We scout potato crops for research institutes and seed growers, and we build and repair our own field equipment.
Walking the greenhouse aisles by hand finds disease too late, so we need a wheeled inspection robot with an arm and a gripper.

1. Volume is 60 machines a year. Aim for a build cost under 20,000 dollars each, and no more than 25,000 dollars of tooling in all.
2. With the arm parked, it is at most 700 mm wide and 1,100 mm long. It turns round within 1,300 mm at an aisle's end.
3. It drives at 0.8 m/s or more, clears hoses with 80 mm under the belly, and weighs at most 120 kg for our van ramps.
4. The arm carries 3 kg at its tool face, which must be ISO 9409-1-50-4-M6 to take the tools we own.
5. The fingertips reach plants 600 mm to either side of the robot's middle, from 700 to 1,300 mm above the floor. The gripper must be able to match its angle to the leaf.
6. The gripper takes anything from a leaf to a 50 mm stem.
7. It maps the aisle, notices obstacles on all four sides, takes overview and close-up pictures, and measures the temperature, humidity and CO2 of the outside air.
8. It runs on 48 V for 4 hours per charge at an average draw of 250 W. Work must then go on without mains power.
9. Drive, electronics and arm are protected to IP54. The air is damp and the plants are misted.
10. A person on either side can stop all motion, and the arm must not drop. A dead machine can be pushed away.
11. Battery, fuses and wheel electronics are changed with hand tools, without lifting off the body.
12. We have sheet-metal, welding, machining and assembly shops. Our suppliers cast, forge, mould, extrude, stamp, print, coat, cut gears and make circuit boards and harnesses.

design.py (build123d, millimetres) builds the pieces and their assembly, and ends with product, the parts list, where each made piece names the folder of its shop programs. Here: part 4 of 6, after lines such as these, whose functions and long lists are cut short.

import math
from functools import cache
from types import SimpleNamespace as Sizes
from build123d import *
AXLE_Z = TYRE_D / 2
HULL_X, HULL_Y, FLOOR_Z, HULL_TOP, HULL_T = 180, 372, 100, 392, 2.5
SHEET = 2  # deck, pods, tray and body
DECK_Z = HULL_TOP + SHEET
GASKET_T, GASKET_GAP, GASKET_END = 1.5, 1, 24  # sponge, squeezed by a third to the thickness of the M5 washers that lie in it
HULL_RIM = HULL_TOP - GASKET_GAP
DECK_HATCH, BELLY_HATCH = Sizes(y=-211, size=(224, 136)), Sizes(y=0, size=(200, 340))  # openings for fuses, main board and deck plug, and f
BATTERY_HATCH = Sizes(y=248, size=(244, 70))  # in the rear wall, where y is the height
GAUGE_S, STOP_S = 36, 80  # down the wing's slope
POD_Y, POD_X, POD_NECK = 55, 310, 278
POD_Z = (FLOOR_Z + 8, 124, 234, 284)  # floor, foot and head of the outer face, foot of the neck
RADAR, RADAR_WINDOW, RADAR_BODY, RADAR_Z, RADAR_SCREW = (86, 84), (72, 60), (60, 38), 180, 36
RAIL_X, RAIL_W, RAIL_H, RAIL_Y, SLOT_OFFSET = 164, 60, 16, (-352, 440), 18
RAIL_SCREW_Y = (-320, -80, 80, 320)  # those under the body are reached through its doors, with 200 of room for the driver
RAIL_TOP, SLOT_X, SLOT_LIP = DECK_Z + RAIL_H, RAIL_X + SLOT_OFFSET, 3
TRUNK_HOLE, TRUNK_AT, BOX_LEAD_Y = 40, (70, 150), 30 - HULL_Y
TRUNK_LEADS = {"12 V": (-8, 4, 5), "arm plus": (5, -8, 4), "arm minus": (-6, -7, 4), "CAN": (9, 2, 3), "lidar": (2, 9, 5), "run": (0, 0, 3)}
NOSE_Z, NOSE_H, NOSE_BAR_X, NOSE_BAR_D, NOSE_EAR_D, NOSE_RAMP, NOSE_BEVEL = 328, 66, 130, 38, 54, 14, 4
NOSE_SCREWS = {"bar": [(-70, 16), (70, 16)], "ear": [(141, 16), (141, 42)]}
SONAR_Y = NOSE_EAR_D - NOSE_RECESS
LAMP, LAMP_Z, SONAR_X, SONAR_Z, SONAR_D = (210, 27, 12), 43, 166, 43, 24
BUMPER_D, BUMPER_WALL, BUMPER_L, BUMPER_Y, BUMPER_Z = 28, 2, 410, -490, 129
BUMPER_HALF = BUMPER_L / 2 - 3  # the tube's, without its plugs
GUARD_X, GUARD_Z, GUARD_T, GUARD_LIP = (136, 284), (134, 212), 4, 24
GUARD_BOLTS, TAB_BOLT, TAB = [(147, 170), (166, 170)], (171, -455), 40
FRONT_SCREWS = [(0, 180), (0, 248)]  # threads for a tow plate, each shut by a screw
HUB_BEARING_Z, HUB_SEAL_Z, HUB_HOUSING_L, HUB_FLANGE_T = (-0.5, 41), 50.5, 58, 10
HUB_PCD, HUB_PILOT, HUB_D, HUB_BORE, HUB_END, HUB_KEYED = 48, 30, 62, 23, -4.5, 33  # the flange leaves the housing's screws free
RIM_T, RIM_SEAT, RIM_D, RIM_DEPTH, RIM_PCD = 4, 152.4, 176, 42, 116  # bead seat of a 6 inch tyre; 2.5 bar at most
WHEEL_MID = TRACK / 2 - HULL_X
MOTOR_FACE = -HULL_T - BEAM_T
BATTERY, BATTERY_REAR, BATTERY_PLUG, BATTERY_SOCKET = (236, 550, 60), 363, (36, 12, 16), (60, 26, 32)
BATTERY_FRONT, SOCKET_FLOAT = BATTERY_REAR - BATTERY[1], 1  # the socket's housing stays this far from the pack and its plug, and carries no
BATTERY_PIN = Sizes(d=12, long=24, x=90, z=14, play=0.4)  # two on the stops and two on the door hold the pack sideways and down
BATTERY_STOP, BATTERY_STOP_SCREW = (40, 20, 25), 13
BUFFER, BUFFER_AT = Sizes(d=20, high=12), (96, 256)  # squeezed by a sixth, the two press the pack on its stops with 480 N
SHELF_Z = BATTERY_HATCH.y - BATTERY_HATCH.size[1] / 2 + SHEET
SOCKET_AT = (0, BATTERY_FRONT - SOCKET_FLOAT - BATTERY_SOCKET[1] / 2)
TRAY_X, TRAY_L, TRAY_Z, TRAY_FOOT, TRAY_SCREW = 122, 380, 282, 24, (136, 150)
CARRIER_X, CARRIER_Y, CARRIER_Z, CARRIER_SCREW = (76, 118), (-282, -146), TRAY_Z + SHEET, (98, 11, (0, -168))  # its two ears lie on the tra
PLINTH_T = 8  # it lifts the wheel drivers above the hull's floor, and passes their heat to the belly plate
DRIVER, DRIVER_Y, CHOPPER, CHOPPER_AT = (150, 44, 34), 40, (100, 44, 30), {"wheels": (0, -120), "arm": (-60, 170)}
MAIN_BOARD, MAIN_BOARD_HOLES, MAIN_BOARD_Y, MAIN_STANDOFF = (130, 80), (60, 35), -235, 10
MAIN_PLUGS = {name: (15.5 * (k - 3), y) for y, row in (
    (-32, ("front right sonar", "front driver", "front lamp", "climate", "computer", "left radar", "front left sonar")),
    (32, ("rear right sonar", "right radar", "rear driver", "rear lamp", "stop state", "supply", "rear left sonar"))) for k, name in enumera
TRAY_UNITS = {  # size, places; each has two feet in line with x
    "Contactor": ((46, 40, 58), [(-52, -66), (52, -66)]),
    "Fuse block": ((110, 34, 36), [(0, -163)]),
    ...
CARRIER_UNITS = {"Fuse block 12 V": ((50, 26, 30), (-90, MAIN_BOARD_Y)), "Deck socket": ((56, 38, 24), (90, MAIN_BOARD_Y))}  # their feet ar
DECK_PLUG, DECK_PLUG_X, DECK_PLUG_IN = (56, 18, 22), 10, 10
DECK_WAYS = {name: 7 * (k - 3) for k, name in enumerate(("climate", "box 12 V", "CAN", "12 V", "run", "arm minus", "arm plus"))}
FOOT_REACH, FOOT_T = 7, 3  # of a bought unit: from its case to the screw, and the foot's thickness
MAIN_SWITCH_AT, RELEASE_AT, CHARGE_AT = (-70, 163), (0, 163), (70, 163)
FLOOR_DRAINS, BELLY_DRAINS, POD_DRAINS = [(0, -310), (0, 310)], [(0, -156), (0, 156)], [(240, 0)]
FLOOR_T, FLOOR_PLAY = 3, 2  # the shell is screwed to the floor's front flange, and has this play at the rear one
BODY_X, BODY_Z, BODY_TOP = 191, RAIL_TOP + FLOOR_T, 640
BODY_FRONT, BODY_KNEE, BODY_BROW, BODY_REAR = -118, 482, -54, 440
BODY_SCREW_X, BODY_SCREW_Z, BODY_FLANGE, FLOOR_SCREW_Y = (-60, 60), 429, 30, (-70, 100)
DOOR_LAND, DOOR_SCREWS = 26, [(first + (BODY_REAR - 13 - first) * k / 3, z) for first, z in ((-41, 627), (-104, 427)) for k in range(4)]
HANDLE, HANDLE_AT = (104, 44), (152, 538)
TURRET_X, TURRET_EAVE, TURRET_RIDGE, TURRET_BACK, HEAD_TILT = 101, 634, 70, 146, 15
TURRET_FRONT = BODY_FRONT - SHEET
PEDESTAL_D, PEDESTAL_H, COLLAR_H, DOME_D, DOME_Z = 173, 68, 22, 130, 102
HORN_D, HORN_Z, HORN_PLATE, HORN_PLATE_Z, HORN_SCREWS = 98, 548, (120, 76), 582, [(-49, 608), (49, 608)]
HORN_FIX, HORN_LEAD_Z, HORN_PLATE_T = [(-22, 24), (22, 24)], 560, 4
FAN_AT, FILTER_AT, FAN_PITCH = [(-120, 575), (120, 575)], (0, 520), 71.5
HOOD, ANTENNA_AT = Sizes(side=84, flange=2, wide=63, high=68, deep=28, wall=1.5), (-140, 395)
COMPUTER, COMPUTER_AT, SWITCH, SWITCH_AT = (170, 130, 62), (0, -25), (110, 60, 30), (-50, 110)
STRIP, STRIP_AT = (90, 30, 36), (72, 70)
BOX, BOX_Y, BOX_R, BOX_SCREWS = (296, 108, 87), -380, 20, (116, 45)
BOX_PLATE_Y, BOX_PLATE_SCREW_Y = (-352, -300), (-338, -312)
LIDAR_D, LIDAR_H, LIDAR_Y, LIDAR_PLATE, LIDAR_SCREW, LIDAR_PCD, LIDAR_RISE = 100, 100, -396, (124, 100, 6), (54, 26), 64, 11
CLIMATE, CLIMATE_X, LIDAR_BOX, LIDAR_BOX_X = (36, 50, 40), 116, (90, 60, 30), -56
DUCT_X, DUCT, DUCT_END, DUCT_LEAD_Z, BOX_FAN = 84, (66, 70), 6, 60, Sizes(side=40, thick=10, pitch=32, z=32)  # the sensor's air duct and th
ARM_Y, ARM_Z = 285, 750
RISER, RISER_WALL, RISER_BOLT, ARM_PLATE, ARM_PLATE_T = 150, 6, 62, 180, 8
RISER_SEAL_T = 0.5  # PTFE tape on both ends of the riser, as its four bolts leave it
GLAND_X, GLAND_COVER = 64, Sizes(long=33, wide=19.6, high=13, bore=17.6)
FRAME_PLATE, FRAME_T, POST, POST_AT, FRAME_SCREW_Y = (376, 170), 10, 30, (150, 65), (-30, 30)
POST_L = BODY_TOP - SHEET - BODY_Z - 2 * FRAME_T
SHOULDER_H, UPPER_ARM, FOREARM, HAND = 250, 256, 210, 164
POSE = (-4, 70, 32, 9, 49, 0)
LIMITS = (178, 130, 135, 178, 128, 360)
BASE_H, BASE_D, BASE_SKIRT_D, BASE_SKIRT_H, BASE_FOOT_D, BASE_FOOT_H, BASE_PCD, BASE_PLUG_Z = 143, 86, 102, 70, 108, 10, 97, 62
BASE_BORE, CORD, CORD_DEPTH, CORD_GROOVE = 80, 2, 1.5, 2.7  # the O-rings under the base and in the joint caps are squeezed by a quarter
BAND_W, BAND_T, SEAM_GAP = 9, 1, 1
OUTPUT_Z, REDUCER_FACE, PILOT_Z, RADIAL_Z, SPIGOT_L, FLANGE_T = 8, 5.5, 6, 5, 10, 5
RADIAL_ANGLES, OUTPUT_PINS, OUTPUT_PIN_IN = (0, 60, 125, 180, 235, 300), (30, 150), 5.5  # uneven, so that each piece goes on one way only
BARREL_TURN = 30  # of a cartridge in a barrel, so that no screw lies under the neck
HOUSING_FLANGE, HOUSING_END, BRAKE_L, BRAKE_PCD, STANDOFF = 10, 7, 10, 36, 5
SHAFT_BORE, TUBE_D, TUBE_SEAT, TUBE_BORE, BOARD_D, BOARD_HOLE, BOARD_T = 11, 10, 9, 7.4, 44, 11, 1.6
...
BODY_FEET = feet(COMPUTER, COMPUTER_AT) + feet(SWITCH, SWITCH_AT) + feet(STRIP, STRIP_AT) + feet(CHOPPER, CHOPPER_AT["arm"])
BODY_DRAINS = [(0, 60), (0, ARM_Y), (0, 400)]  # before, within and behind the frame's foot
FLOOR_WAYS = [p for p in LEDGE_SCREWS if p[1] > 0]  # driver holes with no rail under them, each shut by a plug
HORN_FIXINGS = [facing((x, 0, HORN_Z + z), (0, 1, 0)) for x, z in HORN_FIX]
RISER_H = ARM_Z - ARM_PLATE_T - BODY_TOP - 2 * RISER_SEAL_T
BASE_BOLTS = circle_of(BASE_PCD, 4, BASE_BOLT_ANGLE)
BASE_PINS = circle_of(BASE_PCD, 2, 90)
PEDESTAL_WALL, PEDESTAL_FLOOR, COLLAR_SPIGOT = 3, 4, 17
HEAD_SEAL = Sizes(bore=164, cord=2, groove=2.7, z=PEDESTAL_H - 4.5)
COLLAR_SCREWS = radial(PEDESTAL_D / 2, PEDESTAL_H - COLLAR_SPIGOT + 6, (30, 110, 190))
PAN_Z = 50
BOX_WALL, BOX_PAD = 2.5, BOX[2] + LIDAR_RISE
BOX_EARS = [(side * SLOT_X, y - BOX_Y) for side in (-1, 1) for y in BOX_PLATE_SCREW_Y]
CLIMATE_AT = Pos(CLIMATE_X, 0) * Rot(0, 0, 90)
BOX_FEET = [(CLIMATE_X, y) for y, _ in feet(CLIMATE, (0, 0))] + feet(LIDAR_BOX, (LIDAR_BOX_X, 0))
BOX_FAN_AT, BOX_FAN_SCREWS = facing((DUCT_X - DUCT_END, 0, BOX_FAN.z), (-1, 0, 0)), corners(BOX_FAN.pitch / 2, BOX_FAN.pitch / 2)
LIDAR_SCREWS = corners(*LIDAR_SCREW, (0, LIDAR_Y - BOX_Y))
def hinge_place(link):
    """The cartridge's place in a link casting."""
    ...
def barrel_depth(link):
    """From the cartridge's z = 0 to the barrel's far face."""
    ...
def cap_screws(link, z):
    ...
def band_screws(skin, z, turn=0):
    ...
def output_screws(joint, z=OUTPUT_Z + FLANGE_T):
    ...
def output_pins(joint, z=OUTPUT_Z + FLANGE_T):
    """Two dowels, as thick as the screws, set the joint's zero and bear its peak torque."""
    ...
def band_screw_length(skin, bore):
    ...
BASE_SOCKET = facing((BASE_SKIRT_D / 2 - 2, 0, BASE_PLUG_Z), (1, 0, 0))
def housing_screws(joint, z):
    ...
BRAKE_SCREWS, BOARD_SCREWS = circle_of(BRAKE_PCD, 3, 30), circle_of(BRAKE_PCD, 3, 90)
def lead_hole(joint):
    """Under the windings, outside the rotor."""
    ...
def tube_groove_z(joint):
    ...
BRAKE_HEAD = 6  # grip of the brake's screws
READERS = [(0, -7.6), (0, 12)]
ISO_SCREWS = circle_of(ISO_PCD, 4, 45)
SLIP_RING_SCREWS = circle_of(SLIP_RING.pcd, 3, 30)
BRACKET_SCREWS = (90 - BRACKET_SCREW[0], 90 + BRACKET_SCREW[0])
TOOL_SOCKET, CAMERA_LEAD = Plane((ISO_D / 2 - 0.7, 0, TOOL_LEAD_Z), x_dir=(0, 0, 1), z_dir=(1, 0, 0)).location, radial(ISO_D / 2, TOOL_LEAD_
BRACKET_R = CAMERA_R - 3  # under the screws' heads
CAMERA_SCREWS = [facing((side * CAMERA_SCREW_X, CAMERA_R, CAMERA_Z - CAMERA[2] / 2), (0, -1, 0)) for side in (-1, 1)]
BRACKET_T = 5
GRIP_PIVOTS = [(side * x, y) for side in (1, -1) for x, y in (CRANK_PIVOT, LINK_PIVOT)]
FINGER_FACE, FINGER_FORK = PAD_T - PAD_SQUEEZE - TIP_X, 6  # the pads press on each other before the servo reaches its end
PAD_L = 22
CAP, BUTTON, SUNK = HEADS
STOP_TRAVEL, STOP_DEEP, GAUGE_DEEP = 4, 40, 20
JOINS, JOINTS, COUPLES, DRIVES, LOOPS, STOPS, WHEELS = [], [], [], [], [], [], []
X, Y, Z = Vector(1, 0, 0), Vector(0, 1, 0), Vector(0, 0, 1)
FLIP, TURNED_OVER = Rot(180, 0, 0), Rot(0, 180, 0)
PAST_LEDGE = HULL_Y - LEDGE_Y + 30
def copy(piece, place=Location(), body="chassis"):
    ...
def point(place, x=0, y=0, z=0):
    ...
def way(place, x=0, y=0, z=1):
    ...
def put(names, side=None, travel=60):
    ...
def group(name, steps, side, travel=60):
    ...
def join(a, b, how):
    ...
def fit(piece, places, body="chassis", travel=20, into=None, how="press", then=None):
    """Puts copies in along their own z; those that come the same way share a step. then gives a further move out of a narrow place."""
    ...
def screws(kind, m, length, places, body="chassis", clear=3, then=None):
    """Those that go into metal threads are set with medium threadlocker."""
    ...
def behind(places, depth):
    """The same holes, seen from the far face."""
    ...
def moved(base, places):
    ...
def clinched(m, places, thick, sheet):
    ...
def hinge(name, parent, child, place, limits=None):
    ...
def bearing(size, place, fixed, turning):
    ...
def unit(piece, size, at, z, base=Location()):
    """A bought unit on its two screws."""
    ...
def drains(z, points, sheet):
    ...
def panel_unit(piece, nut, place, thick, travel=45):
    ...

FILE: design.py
def build_hull():
    pan = copy("Hull pan")
    steps = [put(pan), *clinched(5, level(FLOOR_Z, hatch_screws(BELLY_HATCH), down=True) + BATTERY_SCREWS, HULL_T, pan), *clinched(4, level(HULL_FLOOR, corners(*TRAY_SCREW)), HULL_T, pan)]
    steps += clinched(4, on(wall(-HULL_Y), FRONT_SCREWS), HULL_T, pan) + screws(BUTTON, 4, 6, on(wall(-HULL_Y), FRONT_SCREWS))
    for k, turn in enumerate(TURN, 1):  # MIG welds
        out, side, wrap = way(turn, 1, 0, 0), join(copy("Hull side", turn), pan, "weld"), copy("Pod wrap", turn)
        nuts = clinched(5, moved(turn, level(HULL_RIM, [(RAIL_X, y) for y in RAIL_SCREW_Y])), HULL_T, side) + clinched(6, moved(turn, LASHING_POINTS), HULL_T, side)
        steps += group(f"hull side {k}", [put(side), *nuts], out) + screws(CAP, 6, 10, moved(turn, LASHING_POINTS))
        steps += group(f"pod {k}", [put(join(wrap, side, "weld")), *clinched(4, moved(turn, on(flank(POD_X), RADAR_SCREWS)), SHEET, wrap)], out)
        cheeks = [join(copy("Pod cheek", turn * Pos(0, y, 0)), side, "weld") for y in (-POD_Y, POD_Y + SHEET)]
        steps += [put(join(cheek, wrap, "weld"), way(turn, 0, end, 0), 20) for cheek, end in zip(cheeks, (-1, 1))]
        for cheek, (s, y) in zip(cheeks, POD_SCREWS):
            place = turn * WING.location * Pos(0, y, -GASKET_GAP - SHEET)
            ledge = join(copy("Pod ledge", place), cheek, "weld")
            steps += group(ledge.lower(), [put(ledge), *clinched(5, [place * Pos(s, 0, SHEET)], SHEET, ledge)], way(place), 20)
    for turn in TURN:
        ledge = join(copy("Hull ledge", turn * Pos(0, 0, HULL_RIM - HULL_T)), pan, "weld")
        for k in (1, 2):
            join(ledge, f"Hull side-{k}", "weld")
        steps += group(ledge.lower(), [put(ledge), *clinched(5, moved(turn, level(HULL_RIM, [p for p in LEDGE_SCREWS if p[1] < 0])), HULL_T, ledge)], Z, 20)
    return steps


def build_noses():
    steps = []
    for k, turn in enumerate(TURN, 1):
        nose, out = turn * Pos(0, -HULL_Y, NOSE_Z), way(turn, 0, -1, 0)
        steps += fit("Grommet 8", moved(turn, on(wall(-HULL_Y), NOSE_LEADS)), into="Hull pan-1", how="snap")
        bar = copy("Nose bar", nose)
        inserts = fit("Insert M5", [nose * facing((x, 0, z), Y) for x, z in NOSE_SCREWS["bar"]], into=bar)  # all inserts are melted in
        steps += group(f"nose bar {k}", [put(bar), *inserts, *fit("Lamp", moved(nose, on(wall(LAMP[2] - NOSE_BAR_D), [(0, LAMP_Z)])), into=bar, how="glue")], out)
        for side, piece in ((1, "Nose ear"), (-1, "Nose ear mirrored")):
            ear = copy(piece, nose)
            inserts = fit("Insert M5", [nose * facing((side * x, 0, z), Y) for x, z in NOSE_SCREWS["ear"]], into=ear)
            steps += group(ear.lower(), [put(ear), *inserts, *fit("Sonar", moved(nose, on(wall(-SONAR_Y), [(side * SONAR_X, SONAR_Z)])), into=ear, how="glue")], out)
        steps += screws(BUTTON, 5, 10, moved(turn, behind(on(wall(-HULL_Y), NOSE_BOLTS), HULL_T)), clear=PAST_LEDGE)
    return steps


def out_of_hull(place):
    return Vector(-place.position.X, -place.position.Y / 2, HULL_TOP)


def build_bumper():
    steps, tube = [], copy("Bumper tube", Pos(0, BUMPER_Y, BUMPER_Z))
    for side, piece in ((1, "Guard"), (-1, "Guard mirrored")):
        bolts = on(wall(-HULL_Y - GUARD_T), [(side * x, z) for x, z in GUARD_BOLTS])
        guard, foot = copy(piece), copy("Guard foot", Pos(0, 0, GUARD_Z[0] + GUARD_T / 2) * Rot(0, 180 * (side < 0), 0))
        gusset = join(join(copy("Guard gusset", Pos(side * (HULL_X - GUARD_T / 2), 0, 0)), guard, "weld"), foot, "weld")
        steps += group(piece.lower(), [put(guard), put(gusset, -Z, 80), put(join(foot, guard, "weld"), -Z, 20)], -Y)
        steps += [*screws(BUTTON, 8, 20, bolts), *fit("Lock nut M8", behind(bolts, GUARD_T + HULL_T), travel=40, then=out_of_hull)]
    tab_at = [(side * TAB_BOLT[0], TAB_BOLT[1]) for side in (1, -1)]
    tabs = [join(copy("Bumper tab", place), tube, "weld") for place in level(GUARD_Z[0] - GUARD_T, tab_at)]
    plugs = fit("Tube plug", [facing((side * BUMPER_HALF, BUMPER_Y, BUMPER_Z), X * side) for side in (1, -1)], into=tube)
    bolts = level(GUARD_Z[0] - GUARD_T, tab_at, down=True)
    return steps + group("bumper", [put(tube), put(tabs, Y, 20), *plugs], -Z, 40) + screws(BUTTON, 8, 25, bolts) + fit("Lock nut M8", behind(bolts, 2 * GUARD_T))


def build_wheel_drives():
    beams, drives, wheels = [], [], []
    for turn, hand in zip(TURN, ("left", "right")):
        out, bolts = way(turn, 1, 0, 0), moved(turn, on(flank(HULL_X), BEAM_BOLTS))
        beam = copy("Drive beam", turn * flank(HULL_X + MOTOR_FACE).location * Pos(0, AXLE_Z))
        beams += [{"put": [beam], "path": [list(out * -50), [0, 0, 300]]}, *screws(BUTTON, 8, 20, bolts), *fit("Lock nut M8", behind(bolts, -MOTOR_FACE), travel=40, then=out_of_hull)]
        for axle in moved(turn, AXLE):
            body = f"{'front' if axle.position.Y < 0 else 'rear'} {hand} wheel"
            inward = Rot(0, 0, math.copysign(90, axle.position.X * axle.position.Y))  # the terminal box looks at the hull's middle
            motor, shaft = copy("Gear motor", axle * inward), copy("Gear motor shaft", axle, body)
            end = Y * math.copysign(1, axle.position.Y)
            path = [out * -44, end * 38, Z * 135, end * -25, out * -40, Z * 200]  # out of the hub, round the tray, and up past the ledge
            drives += [{"put": [motor, shaft], "path": [list(move) for move in path]}, *screws(SUNK, 5, 16, moved(axle, level(-HULL_T, MOTOR_SCREWS)), clear=6)]
            housing, hub = copy("Hub housing", axle), copy("Hub", axle, body)
            inner, outer = (bearing(6906, axle * Pos(0, 0, z), "chassis", body) for z in HUB_BEARING_Z)
            for rings in (inner, outer):
                join(rings[0], housing, "press"), join(rings[1], hub, "press")
            seal = join(copy("Shaft seal", axle * Pos(0, 0, HUB_SEAL_Z + 7) * FLIP), housing, "press")
            clip = join(copy("Circlip", axle * Pos(0, 0, CLIP_Z + 0.05), body), hub, "snap")
            steps = [put(housing), put(inner, -out, 20), put(outer, out, 25), put(seal, out, 12), put(hub, out, 70), put(clip, -out, 6), *fit("Hub plug", [axle * Pos(0, 0, HUB_TOP)], body, into=hub)]
            drives += group(f"{body} hub", steps, out, 50) + screws(CAP, 8, 30, moved(axle, level(HUB_FLANGE_T, DRIVE_BOLTS)), clear=HUB_TOP)
            mid = axle * Pos(0, 0, WHEEL_MID)
            rims, tyre = [copy("Rim half", place, body) for place in (mid * FLIP, mid)], [copy("Tyre", mid, body), copy("Inner tube", mid, body)]
            for rim in rims:
                join(tyre[0], rim, "press")  # the tube's air presses the beads on
            bolts = moved(mid, level(RIM_T, circle_of(RIM_PCD, 6, 30)))
            valve = fit("Valve", [mid * VALVE], body, 10, tyre[1], "glue")  # it comes vulcanised to the tube, and is drawn through the rim from inside
            blank = fit("Rim plug", [mid * FLIP * VALVE * Pos(0, 0, RIM_T + 0.2)], body, 10, rims[0])
            steps = [put(rims[0]), *blank, put(tyre, out, 90), put(rims[1], out, 60), *valve, *screws(BUTTON, 8, 20, bolts, body), *fit("Lock nut M8", behind(bolts, 2 * RIM_T), body)]
            studs = moved(mid, level(RIM_T, circle_of(HUB_PCD, 6)))
            wheels += group(body, steps, out, 80) + fit("Washer M8", studs, body) + screws(CAP, 8, 20, [place * Pos(0, 0, 1.6) for place in studs], body)
            hinge(body, "chassis", body, facing(mid.position, X))
            WHEELS.append([body, tyre[0]])
            DRIVES.append({"joint": body, "by": [motor, shaft], "rated": 30, "peak": 75, "speed": 350, "brake": True})
    return beams, drives, wheels


def battery_pins(places, grip, kind, long):
    return fit("Battery pin", places) + screws(kind, 5, long, behind(places, grip))


def build_hull_electrics():
    steps = drains(FLOOR_Z, FLOOR_DRAINS, "Hull pan-1")
    for k, (turn, side) in enumerate(zip(TURN, (1, -1)), 1):
        steps += drains(POD_Z[0], [(side * x, y) for x, y in POD_DRAINS], f"Pod wrap-{k}")
        steps += fit("Pod grommet", moved(turn, behind(on(flank(HULL_X), [POD_LEAD]), HULL_T)), into=f"Hull side-{k}", how="snap")
    for piece, (x, z) in (("Main switch", MAIN_SWITCH_AT), ("Brake release switch", RELEASE_AT), ("Charging socket", CHARGE_AT)):
        steps += panel_unit(piece, "Panel nut M22", facing((x, HULL_Y, z), Y), HULL_T, PAST_LEDGE)
    tray = copy("Electronics tray")
    loaded = [put(tray), *clinched(4, level(TRAY_Z, TRAY_NUTS), SHEET, tray)]
    for piece, (size, places) in TRAY_UNITS.items():
        for at in places:
            loaded += unit(piece, size, at, TRAY_Z)
    shelf = copy("Battery shelf")
    fitted = clinched(4, shelf_screws(TRAY_X - SHEET) + level(SHELF_Z, feet(BATTERY_SOCKET, SOCKET_AT)), SHEET, shelf) + clinched(5, level(SHELF_Z, BATTERY_STOP_SCREWS), SHEET, shelf)
    socket = unit("Battery socket", BATTERY_SOCKET, SOCKET_AT, SHELF_Z)
    socket[0]["put"].append(copy("Battery contacts", Pos(*SOCKET_AT, SHELF_Z)))
    fitted += socket + fit("Battery stop", level(SHELF_Z + BATTERY_STOP[2] / 2, BATTERY_STOPS))
    fitted += screws(CAP, 5, 30, level(SHELF_Z + BATTERY_STOP[2], BATTERY_STOP_SCREWS))
    fitted += battery_pins([facing((x, BATTERY_FRONT, SHELF_Z + BATTERY_PIN.z), Y) for x, _ in BATTERY_STOPS], BATTERY_STOP[1], CAP, 30)
    loaded += group("shelf", [put(shelf), *fitted], -Z, 160) + screws(BUTTON, 4, 8, shelf_screws(TRAY_X))
    steps += group("tray", loaded, Z, 300) + screws(BUTTON, 4, 8, level(HULL_FLOOR + SHEET, corners(*TRAY_SCREW)))
    for turn in TURN:
        radar = [copy(piece, turn * flank(POD_X).location * Pos(0, RADAR_Z)) for piece in ("Side radar", "Side radar window")]
        steps += [put(radar, way(turn, 1, 0, 0), 30), *screws(BUTTON, 4, 8, moved(turn, on(flank(POD_X + FOOT_T), RADAR_SCREWS)))]
    return steps


def build_carrier():
    carrier = copy("Board carrier", Pos(0, 0, TRAY_Z))
    steps = [put(carrier), *clinched(3, level(CARRIER_Z, BOARD_POSTS), SHEET, carrier), *clinched(4, level(CARRIER_Z, CARRIER_FEET), SHEET, carrier)]
    for piece, (size, at) in CARRIER_UNITS.items():
        steps += unit(piece, size, (0, 0), CARRIER_Z, Pos(*at) * Rot(0, 0, 90))
    steps += [*fit("Board post", level(CARRIER_Z, BOARD_POSTS)), put(copy("Main board", Pos(0, MAIN_BOARD_Y, CARRIER_Z + MAIN_STANDOFF)), Z, 20)]
    steps += screws(BUTTON, 3, 6, level(CARRIER_Z + MAIN_STANDOFF + BOARD_T, BOARD_POSTS))
    return group("carrier", steps, Z, 130) + screws(BUTTON, 4, 6, level(CARRIER_Z, CARRIER_SCREWS))


def sealed(piece, face, washers, on_piece):
    """A self-adhesive gasket on a face; the washers that the screws clamp through stick in its holes."""
    return fit(piece, [face], into=on_piece, how="glue") + fit("Washer M5", moved(face, level(0, washers)))


def build_hatches():
    """They go on last, so that battery, wheel drivers, fuses and main board are changed with the robot on its wheels."""
    plate, under = copy("Belly plate", Pos(0, 0, BELLY_TOP - HULL_T)), hatch_screws(BELLY_HATCH)
    steps = [put(plate), *clinched(4, level(BELLY_TOP, BELLY_FEET), HULL_T, plate), *sealed("Belly gasket", Pos(0, 0, BELLY_TOP), under, plate)]
    for piece, size, at in BELLY_UNITS:
        steps += fit("Plinth", level(BELLY_TOP + PLINTH_T / 2, [at])) + unit(piece, size, at, PLINTH_TOP)
    steps += drains(BELLY_TOP - HULL_T, BELLY_DRAINS, plate)
    steps = group("wheel drivers", steps, -Z, PLINTH_T + DRIVER[2] + 10) + screws(BUTTON, 5, 10, level(BELLY_TOP - HULL_T, under, down=True))
    seat = REAR_WALL * Pos(0, 0, GASKET_GAP)
    door, inside = copy("Battery door", seat), seat * TURNED_OVER
    buffers = fit("Buffer", moved(inside, level(0, [(side * BUFFER_AT[0], BUFFER_AT[1]) for side in (-1, 1)])), into=door, how="glue")
    pins = battery_pins(moved(inside, level(0, [(x, SHELF_Z + BATTERY_PIN.z) for x, _ in BATTERY_STOPS])), HULL_T, BUTTON, 10)
    steps += [put(copy("Battery", Pos(0, BATTERY_REAR - BATTERY[1] / 2, SHELF_Z)), Y, BATTERY[1] + 30)]
    steps += group("battery door", [put(door), *sealed("Battery gasket", inside, hatch_screws(BATTERY_HATCH), door), *buffers, *pins], Y, 30)
    steps += screws(BUTTON, 5, 10, moved(seat, level(HULL_T, hatch_screws(BATTERY_HATCH))))
    sideways = lambda _: X * (2 * BODY_X)  # over the rails, under the loudspeaker
    size, (x, y) = CARRIER_UNITS["Deck socket"]
    steps += fit("Deck plug", [Pos(x + DECK_PLUG_X, y, CARRIER_Z + size[2]) * Rot(0, 0, 90)], travel=110, into="Deck socket-1", how="snap")
    lid = copy("Deck hatch", Pos(0, 0, DECK_Z + GASKET_GAP))
    steps += [{"group": "lid", "steps": [put(lid), *sealed("Hatch gasket", Pos(0, 0, DECK_Z + GASKET_GAP) * TURNED_OVER, hatch_screws(DECK_HATCH), lid)]}, {"put": ["@lid"], "path": [[0, 0, 30], list(sideways(lid))]}]
    return steps + screws(BUTTON, 5, 8, level(DECK_Z + GASKET_GAP + SHEET, hatch_screws(DECK_HATCH)), clear=22, then=sideways)


def pod_plug(s, deep, toward):
    """On the back of a unit in the wing; its lead leaves along the robot."""
    return WING.location * Plane((s, 0, SHEET - deep), x_dir=Y * toward, z_dir=-Z).location


STOP_PLUG, GAUGE_PLUG = pod_plug(STOP_S, STOP_DEEP, 1), pod_plug(GAUGE_S, GAUGE_DEEP, -1)


def build_deck():
    """It lifts off with body, arm and lidar on it: the deck plug is drawn through the hatch, and the three plugs in the pods once it is raised on their leads' loops."""
    deck = copy("Deck")
    steps = [put(deck), *clinched(5, level(DECK_Z, hatch_screws(DECK_HATCH)), SHEET, deck), *panel_unit("Battery gauge", "Panel nut M40", WING.location * Pos(GAUGE_S, 0, SHEET), SHEET)]
    steps += fit("Grommet 40", level(DECK_Z, [TRUNK_AT]), into=deck, how="snap") + fit("Grommet 20", level(DECK_Z, [(0, BOX_LEAD_Y)]), into=deck, how="snap")
    for k, turn in enumerate(TURN, 1):
        place, name = turn * WING.location * Pos(STOP_S, 0, SHEET), f"stop button {k}"
        button = [copy("Stop button", place), copy("Stop button head", place, name)]
        steps += [put(button, way(place), 50), *fit("Panel nut M22", behind([place], SHEET), travel=45), *sealed("Pod gasket", turn * WING.location * FLIP, POD_SCREWS, deck)]
        JOINTS.append({"name": name, "type": "slide", "on": "chassis", "moves": name, "at": list(place.position), "axis": list(-way(place)), "range": [0, STOP_TRAVEL], "holds_by": button})
    steps += fit("Pod plug", [GAUGE_PLUG, *(turn * STOP_PLUG for turn in TURN)])
    steps = sealed("Deck gasket", Pos(0, 0, HULL_RIM), RAIL_SCREWS + LEDGE_SCREWS, "Hull side-1") + group("deck", steps, Z, 120)
    steps += screws(BUTTON, 5, 10, level(DECK_Z, LEDGE_SCREWS) + [turn * WING.location * place for turn in TURN for place in level(SHEET, POD_SCREWS)])
    steps += fit("Trunk collar", level(DECK_Z, [TRUNK_AT])) + fit("Box collar", level(DECK_Z, [(0, BOX_LEAD_Y)]))  # they sit on the grommets' flanges
    for x in (RAIL_X, -RAIL_X):
        rail = copy("Rail", Pos(x, 0, DECK_Z))
        steps += [put(rail, Z), *screws(SUNK, 5, 25, level(RAIL_TOP, [(x, y) for y in RAIL_SCREW_Y]))]
        for y in (*BOX_PLATE_SCREW_Y[::-1], *FLOOR_SCREW_Y, *(ARM_Y + y for y in FRAME_SCREW_Y)):
            end, mouth_y = (-1, RAIL_Y[0]) if y in BOX_PLATE_SCREW_Y else (1, RAIL_Y[1])
            steps.append(put(copy("Slot nut", Pos(math.copysign(SLOT_X, x), y, RAIL_TOP - SLOT_LIP)), Y * end, abs(mouth_y - y) + 15))
        steps += [put(join(copy("Rail cap", Pos(x, y, DECK_Z) * turn), rail, "press"), way(turn, 0, -1, 0), 15) for y, turn in zip(RAIL_Y, TURN)]
    return steps

def build_body():
    floor = copy("Body floor")
    steps = [put(floor), *clinched(4, on(wall(BODY_FRONT + SHEET), BODY_SCREWS) + level(BODY_Z, BODY_FEET), FLOOR_T, floor), *drains(RAIL_TOP, BODY_DRAINS, floor)]
    steps = group("body floor", steps, Z) + screws(CAP, 5, 10, level(BODY_Z, FLOOR_SCREWS)) + fit("Floor plug", level(BODY_Z, FLOOR_WAYS), into=floor)
    steps += unit("Computer", COMPUTER, COMPUTER_AT, BODY_Z) + unit("Network switch", SWITCH, SWITCH_AT, BODY_Z) + unit("Terminal strip", STRIP, STRIP_AT, BODY_Z)
    steps += unit("Brake chopper", CHOPPER, CHOPPER_AT["arm"], BODY_Z)

    base = Pos(0, ARM_Y, BODY_Z)
    frame = [put(copy("Frame foot", base)), *fit("Frame post", moved(base, level(FRAME_T, corners(*POST_AT)))), *screws(SUNK, 8, 25, moved(base, level(0, corners(*POST_AT), down=True)))]
    frame += [put(copy("Frame head", base * Pos(0, 0, FRAME_T + POST_L)), Z), *screws(SUNK, 8, 25, moved(base, level(2 * FRAME_T + POST_L, corners(*POST_AT))))]
    steps += group("frame", frame, Z) + screws(CAP, 5, 20, moved(base, level(FRAME_T, FRAME_FEET)))

    wrap, turret = copy("Body wrap"), copy("Turret")  # TIG welds, dressed
    shell = [put(wrap)]
    for side in (1, -1):
        frame = join(copy("Side frame", Pos(side * (BODY_X + 1) - 1, 0, 0)), wrap, "weld")
        shell += group(frame.lower(), [put(frame), *clinched(4, [facing((side * (BODY_X + SHEET), *p), X * side) for p in DOOR_SCREWS], SHEET, frame)], X * side)
    shell += group("turret", [put(join(turret, wrap, "weld")), *clinched(4, [HEAD * Pos(*p) for p in HEAD_SCREWS] + on(wall(TURRET_FRONT), HORN_SCREWS), SHEET, turret)], Z, 240)
    for side in (1, -1):
        shell.append(put(join(join(copy("Turret cheek", Pos(side * (TURRET_X + 1) - 1, 0, 0)), turret, "weld"), wrap, "weld"), X * side, 100))
    shell += panel_unit("Antenna", "Panel nut M22", Pos(*ANTENNA_AT, BODY_TOP), SHEET)
    shell += fit("Fan", on(wall(BODY_REAR - SHEET), FAN_AT)) + fit("Air filter", on(wall(BODY_REAR - SHEET), [FILTER_AT]))
    shell += fit("Rain hood", [place * TURNED_OVER for place in on(wall(BODY_REAR), [*FAN_AT, FILTER_AT])]) + screws(BUTTON, 4, 10, behind(on(wall(BODY_REAR), FAN_SCREWS), HOOD.flange))
    for k, side in enumerate((1, -1), 1):
        strip = join(copy("Floor gasket", flank(side * BODY_X - GASKET_GAP * (side > 0)).location), f"Side frame-{k}", "glue")
        shell.append(put(strip, X * -side, 20))
    shell += fit("Flange gasket", [wall(BODY_REAR - SHEET).location], into=wrap, how="glue")  # the floor's front flange is bedded in sealant
    steps += group("shell", shell, Z, 250) + screws(BUTTON, 4, 10, on(wall(TURRET_FRONT), BODY_SCREWS))

    horn_y = TURRET_FRONT - HORN_PLATE_T
    horn = [put(copy("Horn plate", Pos(0, TURRET_FRONT, 0))), *fit("Loudspeaker", on(wall(horn_y), [(0, HORN_Z)])), *screws(SUNK, 4, 10, moved(Pos(0, TURRET_FRONT, 0), HORN_FIXINGS))]
    steps += group("loudspeaker", horn, -Y) + screws(BUTTON, 4, 10, on(wall(horn_y), HORN_SCREWS))

    top = Pos(0, ARM_Y, ARM_Z - ARM_PLATE_T)
    foot = Pos(0, ARM_Y, BODY_TOP + RISER_SEAL_T)
    plate, riser = copy("Arm plate", top), copy("Riser", foot)
    pins = fit("Dowel 3x14", moved(foot, level(14 - RISER_PIN_OUT[0], RISER_PINS, down=True) + level(RISER_H + RISER_PIN_OUT[1] - 14, RISER_PINS)), into=riser)
    tapes = fit("Riser seal", [foot * FLIP, foot * Pos(0, 0, RISER_H)])
    steps += [*group("riser", [put(riser), *pins, *tapes], Z), put(plate, Z), *fit("Bonded seal", moved(top, level(ARM_PLATE_T, RISER_BOLTS)))]
    steps += screws(CAP, 8, 130, moved(top, level(ARM_PLATE_T + 1, RISER_BOLTS)))
    steps += fit("Cable gland", moved(top, level(ARM_PLATE_T, [(GLAND_X, 0)]))) + fit("Dowel 4x12", moved(top, level(ARM_PLATE_T - 7, BASE_PINS)), into=plate)
    steps += fit("Gland cover", moved(top, level(ARM_PLATE_T, [(GLAND_X, 0)])), travel=30, into=plate, how="glue")
    return steps


def build_doors():
    steps = []
    for side in (1, -1):
        frame, out = side * (BODY_X + SHEET), X * side
        seal = join(copy("Door gasket", flank(frame - GASKET_T * (side < 0)).location), f"Side frame-{1 + (side < 0)}", "glue")
        steps += [put(seal, out, 20), *fit("Washer M5", [facing((frame, *p), out) for p in DOOR_SCREWS])]
        face = frame + side * (GASKET_GAP + SHEET)
        door = copy("Door", Pos(face - SHEET * (side > 0), 0, 0))
        handle = fit("Door handle", [Plane((face, *HANDLE_AT), x_dir=Y * side, z_dir=X * side).location], into=door, how="glue")
        steps += group(door.lower(), [put(door), *handle], X * side) + screws(CAP, 4, 8, [facing((face, *p), X * side) for p in DOOR_SCREWS])
    return steps


def build_head():
    base, yoke, camera = copy("Dome camera base", HEAD), copy("Dome camera yoke", HEAD, "head"), copy("Dome camera block", HEAD, "head camera")
    collar, up = copy("Collar", HEAD), way(HEAD)
    steps = fit("Head grommet", [HEAD], into="Turret-1", how="snap")
    steps += [put(copy("Pedestal", HEAD), up), put([base, yoke, camera], up, 80), *screws(CAP, 4, 12, moved(HEAD, level(PEDESTAL_FLOOR + FOOT_T, HEAD_SCREWS)), clear=150)]
    seal = {"put": [copy("Head seal", HEAD * Pos(0, 0, HEAD_SEAL.z))], "in_place": "opened"}
    steps += group("dome", [put(collar), put(join(copy("Dome", HEAD), collar, "glue"), -up, 120), seal], up, 110) + fit("Tapping screw", moved(HEAD, COLLAR_SCREWS))
    hinge("head pan", "chassis", "head", HEAD * Pos(0, 0, PAN_Z), (-180, 180))
    hinge("head tilt", "head", "head camera", HEAD * facing((0, 0, DOME_Z), -X), (-20, 90))
    DRIVES.extend([{"joint": "head pan", "by": [base, yoke], "rated": 0.3, "peak": 0.5, "speed": 60}, {"joint": "head tilt", "by": [yoke, camera], "rated": 0.3, "peak": 0.5, "speed": 40}])
    return steps


def build_black_box():
    base, floor = Pos(0, BOX_Y, RAIL_TOP), Pos(0, BOX_Y, BODY_Z)
    plate, box = copy("Box plate", base), copy("Black box", floor)
    steps = [put(plate), *clinched(4, moved(base, level(FLOOR_T, BOX_FEET)), FLOOR_T, plate), *fit("Box grommet", level(BODY_Z, [(0, BOX_LEAD_Y)]), into=plate, how="snap")]
    steps += unit("Climate sensor", CLIMATE, (0, 0), FLOOR_T, base * CLIMATE_AT) + unit("Lidar interface", LIDAR_BOX, (LIDAR_BOX_X, 0), FLOOR_T, base)
    fan = fit("Sensor fan", [floor * BOX_FAN_AT], then=lambda _: Z * -BOX[2])
    fan += fit("Long tapping screw", moved(floor * BOX_FAN_AT, level(BOX_FAN.thick, BOX_FAN_SCREWS)), travel=25, then=lambda _: Z * -BOX[2])
    steps += group("box cover", [put(box), *fan, *fit("Insert M4", moved(floor, level(0, corners(*BOX_SCREWS), down=True) + level(BOX_PAD, LIDAR_SCREWS)), into=box)], Z)
    steps += screws(BUTTON, 4, 8, moved(base, level(0, corners(*BOX_SCREWS), down=True)))
    shelf = Pos(0, LIDAR_Y, BODY_Z + BOX_PAD)
    lidar = [copy(piece, shelf * Pos(0, 0, LIDAR_PLATE[2])) for piece in ("Lidar", "Lidar window")]
    steps += group("lidar", [put(copy("Lidar plate", shelf)), put(lidar, Z), *screws(SUNK, 4, 12, moved(shelf, level(0, circle_of(LIDAR_PCD, 3, 90), down=True)))], Z)
    steps += screws(SUNK, 4, 12, moved(shelf, level(LIDAR_PLATE[2], corners(*LIDAR_SCREW))))
    return group("black box", steps, Z) + screws(CAP, 5, 10, moved(base, level(FLOOR_T, BOX_EARS)))


def build_cartridge(name, joint, fixed, turning, sense=1):
    """The housing belongs to the body fixed and the output to the body turning; returns the steps that slide it into its link.
    Stator, magnets, cable tube and encoder rings are bonded against their shoulders with a retaining compound that holds to 180 C."""
    (place, output), size, rotor = CARTRIDGES[name], joint.name, f"{name} rotor"
    front = way(place)
    at = lambda z: place * Pos(0, 0, z)
    housing, shaft, tube = copy(f"Motor housing {size}", place, fixed), copy(f"Rotor shaft {size}", place, rotor), copy(f"Cable tube {size}", place, turning)
    stator = [join(copy(f"Stator {size}", at(joint.stack_z), fixed), housing, "glue"), copy(f"Windings {size}", at(joint.stack_z), fixed)]
    magnets = join(copy(f"Magnet rotor {size}", at(joint.stack_z), rotor), shaft, "glue")
    reducer = [copy(f"Reducer housing {size}", place, fixed), copy(f"Reducer output {size}", output, turning), copy(f"Wave generator {size}", place, rotor)]
    bearings = [bearing(6802, at(z), fixed, rotor) for z in (joint.back - 1, joint.rear)]
    for rings in bearings:
        join(rings[1], shaft, "press")
    brake = [copy("Brake" + joint.brake.suffix, at(joint.end), fixed), copy("Brake disc" + joint.brake.suffix, at(joint.end), rotor)]
    board = copy("Joint board", at(joint.board_z) * Rot(0, 180, 0), fixed)
    steps = [put(housing), *fit("Lead sleeve", moved(place, lead_hole(joint)), fixed, 25, housing), put(stator, front, 25)]
    steps += group(f"{name} shaft", [put(shaft), put(magnets, -front, 45), put(bearings[0], front, 25)], front, 45)
    steps += [put(bearings[1], -front, 25)]  # pressed by a sleeve on both rings, with the shaft's bare front end on the anvil
    clip = join(copy("Circlip 14", at(SHAFT_CLIP.z + 0.05) * Rot(0, 0, 180), rotor), shaft, "snap")
    steps += [put(copy(f"Bearing plate {size}", place, fixed), front, 25), put(reducer[2], front, 25), put(clip, front, 6)]
    dowels = fit("Dowel 4x12" if joint.out_m == 4 else "Dowel 3x14", moved(output, output_pins(joint, OUTPUT_Z - OUTPUT_PIN_IN)), turning, 10, reducer[1])
    steps += group(f"{name} reducer", [put(reducer[:2]), *dowels], front, 25)  # the anvil stands in the empty cup, under the output's flange
    steps += screws(CAP, 3, 16, moved(place, housing_screws(joint, joint.back + 11)), fixed)
    steps += [put(copy("Bearing shim", at(joint.end), fixed), -front, 20), put(brake, -front, 15)]
    steps += screws(CAP, 2.5, 10, moved(place, level(joint.end - BRAKE_HEAD, BRAKE_SCREWS, down=True)), fixed)
    steps += [put(join(copy("Motor encoder ring", at(joint.board_z), rotor), shaft, "glue"), -front, 10), put(join(tube, reducer[1], "glue"), front, 70)]
    steps += [put(join(copy("Output encoder ring", at(joint.board_z), turning), tube, "glue"), -front, 10)]
    steps += [put(join(copy("Snap ring", at(tube_groove_z(joint) + 0.05), turning), tube, "snap"), -front, 6)]
    steps += fit("Joint board post", moved(place, level(joint.end - BRAKE_L, BOARD_SCREWS, down=True)), fixed, 10)
    steps += group(f"{name} board", [put(board), *fit("Tube bush", [at(joint.board_z)], fixed, 8, board, "snap"), *fit("Encoder reader", moved(place, level(joint.board_z, READERS)), fixed, 5, board, "solder")], -front, 10)
    outer = joint.board_z - BOARD_T
    steps += [put(join(copy("Lead pad", at(outer), fixed), board, "glue"), -front, 10), put(copy("Slip ring anchor" if name == "J6" else "Lead clamp", at(outer), fixed), -front, 80)]
    steps += screws(BUTTON, 2.5, 8, moved(place, level(outer - LEAD_CLAMP.foot, BOARD_SCREWS, down=True)), fixed)
    hinge(rotor, fixed, rotor, place)
    COUPLES.append({"follows": rotor, "drive": name, "ratio": -sense * joint.ratio, "between": [reducer[2], reducer[1]], "unit": True})
    DRIVES.append({"joint": name, "by": [stator[0], magnets], "rated": joint.rated, "peak": joint.peak, "speed": 180, "brake": True})
    return group(f"{name} cartridge", steps, front, 80)


def banded(place, skin, bore, body, turn=0):
    """Six radial screws at a mouth, and the elastic band that is stretched over them."""
    steps = fit(f"Band screw M3x{band_screw_length(skin, bore)}", moved(place, band_screws(skin, -RADIAL_Z, turn)), body, 13)
    return steps + [{"put": [copy(f"Band {skin}", place * Pos(0, 0, -BAND_W), body)], "in_place": "opened"}]


def bolted(place, joint, body, flange):
    """An output's screws, and the bush that the cables twist in."""
    return screws(CAP, joint.out_m, 10, moved(place, output_screws(joint)), body) + fit("Cable bush", [place * Pos(0, 0, OUTPUT_Z + FLANGE_T)], body, 8, flange)


def capped(piece, link, body):
    place = LINKS[piece]
    seat = place * hinge_place(link) * Pos(0, 0, barrel_depth(link))
    cap = [put(copy(f"Cap {link.joint.name}", seat, body)), {"put": [copy(f"Cap seal {link.joint.name}", seat * Pos(0, 0, CAP_SEAL_Z), body)], "in_place": "opened"}]
    return [*bolted(place * hinge_place(link), link.joint, body, f"{piece}-1"), *group(f"{link.joint.name} cap", cap, way(seat), 15), *screws(SUNK, 3, 8, moved(seat, cap_screws(link, CAP_T)), body)]


ARM = Pos(0, ARM_Y, ARM_Z)
AT_J2 = ARM * Rot(0, 0, POSE[0]) * Pos(0, 0, SHOULDER_H)
AT_J3 = AT_J2 * Rot(POSE[1], 0, 0) * Pos(0, 0, UPPER_ARM)
AT_J5 = AT_J3 * Rot(POSE[2], 0, 0) * Rot(0, 0, POSE[3]) * Pos(0, 0, FOREARM)
LINKS = {"Shoulder": AT_J2 * FLIP, "Upper arm root": AT_J2 * Rot(POSE[1], 0, 0), "Upper arm head": AT_J3 * FLIP,
         "Elbow": AT_J3 * Rot(POSE[2], 0, 0), "Wrist": AT_J5 * FLIP, "Hand": AT_J5 * Rot(POSE[4], 0, 0)}


def rolling(place, angle):
    return place, place * Rot(0, 0, angle)


def hinged(holder, holder_link, driven, driven_link):
    return LINKS[holder] * hinge_place(holder_link) * Rot(0, 0, BARREL_TURN), LINKS[driven] * hinge_place(driven_link)


CARTRIDGES = {  # the places of its housing and of its output
    "J1": rolling(ARM * Pos(0, 0, BASE_H), POSE[0]), "J2": hinged("Shoulder", SHOULDER, "Upper arm root", UPPER_ROOT),
    "J3": hinged("Elbow", ELBOW, "Upper arm head", UPPER_HEAD), "J4": rolling(LINKS["Elbow"] * Pos(0, 0, ELBOW.long) * Rot(0, 0, ELBOW.turn), POSE[3]),
    "J5": hinged("Wrist", WRIST, "Hand", PALM), "J6": rolling(LINKS["Hand"] * Pos(0, 0, PALM.long), POSE[5])}
TOOL = LINKS["Hand"] * Rot(0, 0, POSE[5]) * Pos(0, 0, HAND)
GRIP = TOOL * Rot(90, 0, 0)


def link_foot(piece, link, body):
    """Slides a link over the spigot before it."""
    end = LINKS[piece] * Pos(0, 0, link.long)
    return [put(copy(piece, LINKS[piece], body), -way(end), 20), *banded(end, link.skin, link.bore, body, link.turn)]


def roll_joint(name, joint, skin, fixed, turning):
    place, output = CARTRIDGES[name]
    steps = build_cartridge(name, joint, fixed, turning) + banded(place, skin, joint.d, fixed)
    flange = copy(f"Roll flange {joint.name}", output, turning)
    return steps + [put(flange, way(place), 20), *bolted(output, joint, turning, flange)]


def hinge_joint(name, link, fixed, turning, sense=1):
    return build_cartridge(name, link.joint, fixed, turning, sense) + banded(CARTRIDGES[name][0], link.barrel, link.joint.d, fixed)


def build_arm():
    chain = ["chassis", "shoulder", "upper arm", "elbow", "wrist", "hand", "tool"]
    for k, (name, (place, _)) in enumerate(CARTRIDGES.items()):
        hinge(name, chain[k], chain[k + 1], place, (-LIMITS[k] - POSE[k], LIMITS[k] - POSE[k]))
    root, head, hand = LINKS["Upper arm root"], LINKS["Upper arm head"], LINKS["Hand"]
    steps = [*fit("Base seal", [ARM * Pos(0, 0, CORD_DEPTH / 2)]), put(copy("Arm base", ARM), Z), *screws(CAP, 5, 16, moved(ARM, level(BASE_FOOT_H, BASE_BOLTS))), *fit("Arm socket", [ARM * BASE_SOCKET])]
    steps += fit("Arm plug", [ARM * Plane(BASE_SOCKET.position, x_dir=-Z, z_dir=X).location])
    steps += roll_joint("J1", LARGE, BASE_D, "chassis", "shoulder") + link_foot("Shoulder", SHOULDER, "shoulder")
    steps += hinge_joint("J2", SHOULDER, "shoulder", "upper arm")
    steps += [put(copy("Upper arm root", root, "upper arm"), way(root, 1, 0, 0), 20), *capped("Upper arm root", UPPER_ROOT, "upper arm")]
    middle = root * Pos(0, 0, UPPER_ROOT.long)
    steps += [put(copy("Coupling", middle, "upper arm"), way(root), 20), *banded(middle, UPPER_ROOT.skin, COUPLING_BORE, "upper arm"), *link_foot("Upper arm head", UPPER_HEAD, "upper arm")]
    steps += group("elbow", [put(copy("Elbow", LINKS["Elbow"], "elbow")), *hinge_joint("J3", ELBOW, "elbow", "upper arm", -1)], way(head, -1, 0, 0), 20) + capped("Upper arm head", UPPER_HEAD, "upper arm")
    steps += roll_joint("J4", SMALL, ELBOW.skin, "elbow", "wrist") + link_foot("Wrist", WRIST, "wrist")
    steps += hinge_joint("J5", WRIST, "wrist", "hand")
    steps += [put(copy("Hand", hand, "hand"), way(hand, 1, 0, 0), 20), *capped("Hand", PALM, "hand")]
    steps += roll_joint("J6", SMALL, PALM.skin, "hand", "tool")

    out, body = way(TOOL), TOOL * Pos(0, 0, -TOOL_FLANGE_L - TOOL_BODY_L)
    steps += [put(copy("Tool body", body, "tool"), out, 20), *banded(body * FLIP, PALM.skin, SMALL.d, "tool")]
    flange = copy("Tool flange", TOOL, "tool")
    wired = [put(flange), *fit("Tool socket", [TOOL * TOOL_SOCKET], "tool"), *fit("Camera lead bush", moved(TOOL, CAMERA_LEAD), "tool", into=flange)]
    slip_ring = [copy(piece, TOOL * Pos(0, 0, SLIP_RING_Z) * Rot(0, 0, turn), carrier) for piece, turn, carrier in (("Slip ring", 0, "tool"), ("Slip ring stator", -POSE[5], "hand"))]
    wired += [put(slip_ring, -out, 20), *screws(BUTTON, 2.5, 5, moved(TOOL, level(SLIP_RING_Z - SLIP_RING.flange_t, SLIP_RING_SCREWS, down=True)), "tool")]
    steps += [*group("tool flange", wired, out, 30), *banded(body * Pos(0, 0, TOOL_BODY_L), PALM.skin, SMALL.d, "tool")]
    camera = [put([copy("Wrist camera", TOOL, "tool"), copy("Wrist camera glass", TOOL, "tool")]), put(copy("Camera bracket", TOOL, "tool"), way(TOOL, 0, -1, 0), 20)]
    camera += screws(SUNK, 3, 10, [TOOL * p * Pos(0, 0, BRACKET_T) for p in CAMERA_SCREWS], "tool")
    return steps + group("wrist camera", camera, way(TOOL, 0, 1, 0), 30) + screws(CAP, 3, 10, moved(TOOL, radial(BRACKET_R, BRACKET_SCREW[1], BRACKET_SCREWS)), "tool")


def build_gripper():
    across, out = way(GRIP), way(TOOL)
    sides = {"right": GRIP, "left": GRIP * Rot(0, 180, 0)}
    halves = [copy("Gripper half", place, "tool") for place in sides.values()]
    servo, rod, cross = copy("Gripper servo", GRIP, "tool"), copy("Gripper servo rod", GRIP, "crosshead"), copy("Crosshead", GRIP * Pos(0, CROSS_Z), "crosshead")
    works = [put([servo, rod]), put(cross, out, 10), *fit("Dowel 3x14", moved(GRIP, level(-SERVO[1] / 2, [(-CROSS_X, CROSS_Z), (CROSS_X, CROSS_Z)])), "crosshead", into=cross)]
    JOINTS.append({"name": "grip", "type": "slide", "on": "tool", "moves": "crosshead", "at": list(point(GRIP, 0, CROSS_Z)), "axis": list(out), "range": [0, STROKE]})
    DRIVES.append({"joint": "grip", "by": [servo, rod], "rated": 250, "peak": 300, "speed": 8, "brake": True})  # its lead screw locks itself
    STOPS.extend({"joint": "grip", "at": at, "between": [rod, servo]} for at in (0, STROKE))
    for side, base in sides.items():
        crank, link, finger = (f"{side} {name}" for name in ("crank", "link", "finger"))
        crank_at, link_at, tip = base * Pos(*CRANK_PIVOT) * Rot(0, 0, -CRANK_SHUT), base * Pos(*LINK_PIVOT) * Rot(0, 0, -CRANK_SHUT), base * Pos(TIP_X, TIP_Z)
        fork, jaw = way(crank_at * Rot(0, 0, CRANK_MID), 1, 0, 0), copy("Finger", tip, finger)
        pad = fit("Finger pad", [tip * Plane((FINGER_FACE, FINGER_L - PAD_L / 2 - 1, 0), x_dir=Y, z_dir=-X).location], finger, into=jaw, how="glue")
        steps = [put(jaw), *pad, put([copy("Gripper crank", crank_at, crank), copy("Gripper link", link_at, link)], -out, 25)]
        steps += fit("Dowel 3x14", moved(tip, level(-FINGER_T / 2, [(0, 0), LINK_OFFSET])), finger, into=jaw)
        works += group(finger, steps, fork, 20)
        hinge(crank, "tool", crank, crank_at)
        hinge(link, "tool", link, link_at)
        hinge(finger, crank, finger, tip)
        LOOPS.append({"between": [link, finger], "at": list(point(tip, *LINK_OFFSET)), "axis": list(across)})
        LOOPS.append({"between": [crank, "crosshead"], "type": "slot", "at": list(point(base, CROSS_X, CROSS_Z)), "axis": list(across), "along": list(fork)})
    steps = [put(halves[0]), *fit("Dowel 3x24", moved(GRIP, level(-GRIP_T, GRIP_PIVOTS)), "tool", 30, halves[0]), *group("gripper works", works, across, 30), put(halves[1], across, 20)]
    for base in sides.values():
        steps += screws(SUNK, 3, 20, moved(base, level(-GRIP_T, [(-x, y) for x, y in GRIP_SCREWS], down=True)), "tool")
    steps += [put(copy("Gripper adapter", TOOL, "tool"), -out, 20), *screws(SUNK, 3, 16, moved(TOOL, level(0, corners(*GRIP_FOOT_SCREW), down=True)), "tool")]
    steps += fit("Dowel 6x12", [TOOL * Pos(0, -ISO_PCD / 2, 5) * FLIP], "tool", into="Gripper adapter-1")
    return group("gripper", steps, out, 20) + screws(CAP, 6, 12, moved(TOOL, level(ADAPTER_T - 4, ISO_SCREWS)), "tool", 120) + fit("Tool plug", [TOOL * TOOL_SOCKET], "tool")


def build():
    steps = build_hull() + build_noses() + build_bumper()
    beams, drives, wheels = build_wheel_drives()
    return steps + beams + build_hull_electrics() + drives + build_carrier() + build_deck() + wheels + build_body() + build_head() + build_black_box() + build_arm() + build_gripper() + build_doors() + build_hatches()


# ================================================================ cables
RED, BLACK, GREY, YELLOW, BLUE = (f"{colour} rubber" for colour in ("red", "black", "grey", "yellow", "blue"))


def cable(d, finish, points):
    """A cable through corners, which it rounds. A corner is a point on the chassis or (body, point)."""
    stops = [p if isinstance(p[0] if isinstance(p, tuple) else 0, str) else ("chassis", p) for p in points]
    bodies, at = [body for body, _ in stops], [Vector(p) for _, p in stops]
    ways = [(b - a).normalized() for a, b in zip(at, at[1:])]
    through = [[bodies[0], list(at[0]), list(ways[0])]]
    for body, corner, before, after in zip(bodies[1:], at[1:], ways, ways[1:]):
        lead = 3.2 * d * tan(before.get_angle(after) / 2)
        through += [[body, list(corner - before * lead), list(before)], [body, list(corner + after * lead), list(after)]] if lead > 0.5 else [[body, list(corner), list(after)]]
    return {"d": d, "finish": finish, "through": through + [[bodies[-1], list(at[-1]), list(ways[-1])]]}


def rising(start, z, *over):
    """Up from a terminal to the height z, and on at that height."""
    return [start, (*start[:2], z), *[(*p, z) for p in over]]


def bridge(start, end, z, *over):
    return [*rising(start, z, *over, end[:2]), end]


def terminal(size, at, floor):
    return lambda x, y=0: (at[0] + x, at[1] + y, floor + size[2])


def tray_terminal(piece, k=0):
    size, places = TRAY_UNITS[piece]
    return terminal(size, places[k], TRAY_Z)


def plug(name):
    x, y = MAIN_PLUGS[name]
    return x, MAIN_BOARD_Y + y, CARRIER_Z + MAIN_STANDOFF + BOARD_T

def deck_way(name, in_plug=False):
    """A way of the deck's connector: its terminal on the socket, or its lead's end in the plug."""
    x, y, z = terminal(*CARRIER_UNITS["Deck socket"], CARRIER_Z)(DECK_PLUG_X if in_plug else -DECK_PLUG_X, DECK_WAYS[name])
    return x, y, z + DECK_PLUG[2] * in_plug


def trunk(lead, finish, start, z, end, top):
    """From the hull through the deck's grommet into the body."""
    x, y, d = TRUNK_LEADS[lead]
    at = (TRUNK_AT[0] + x, TRUNK_AT[1] + y)
    return cable(d, finish, [*start, (*at, z), (*at, top), (*end[:2], top), end])
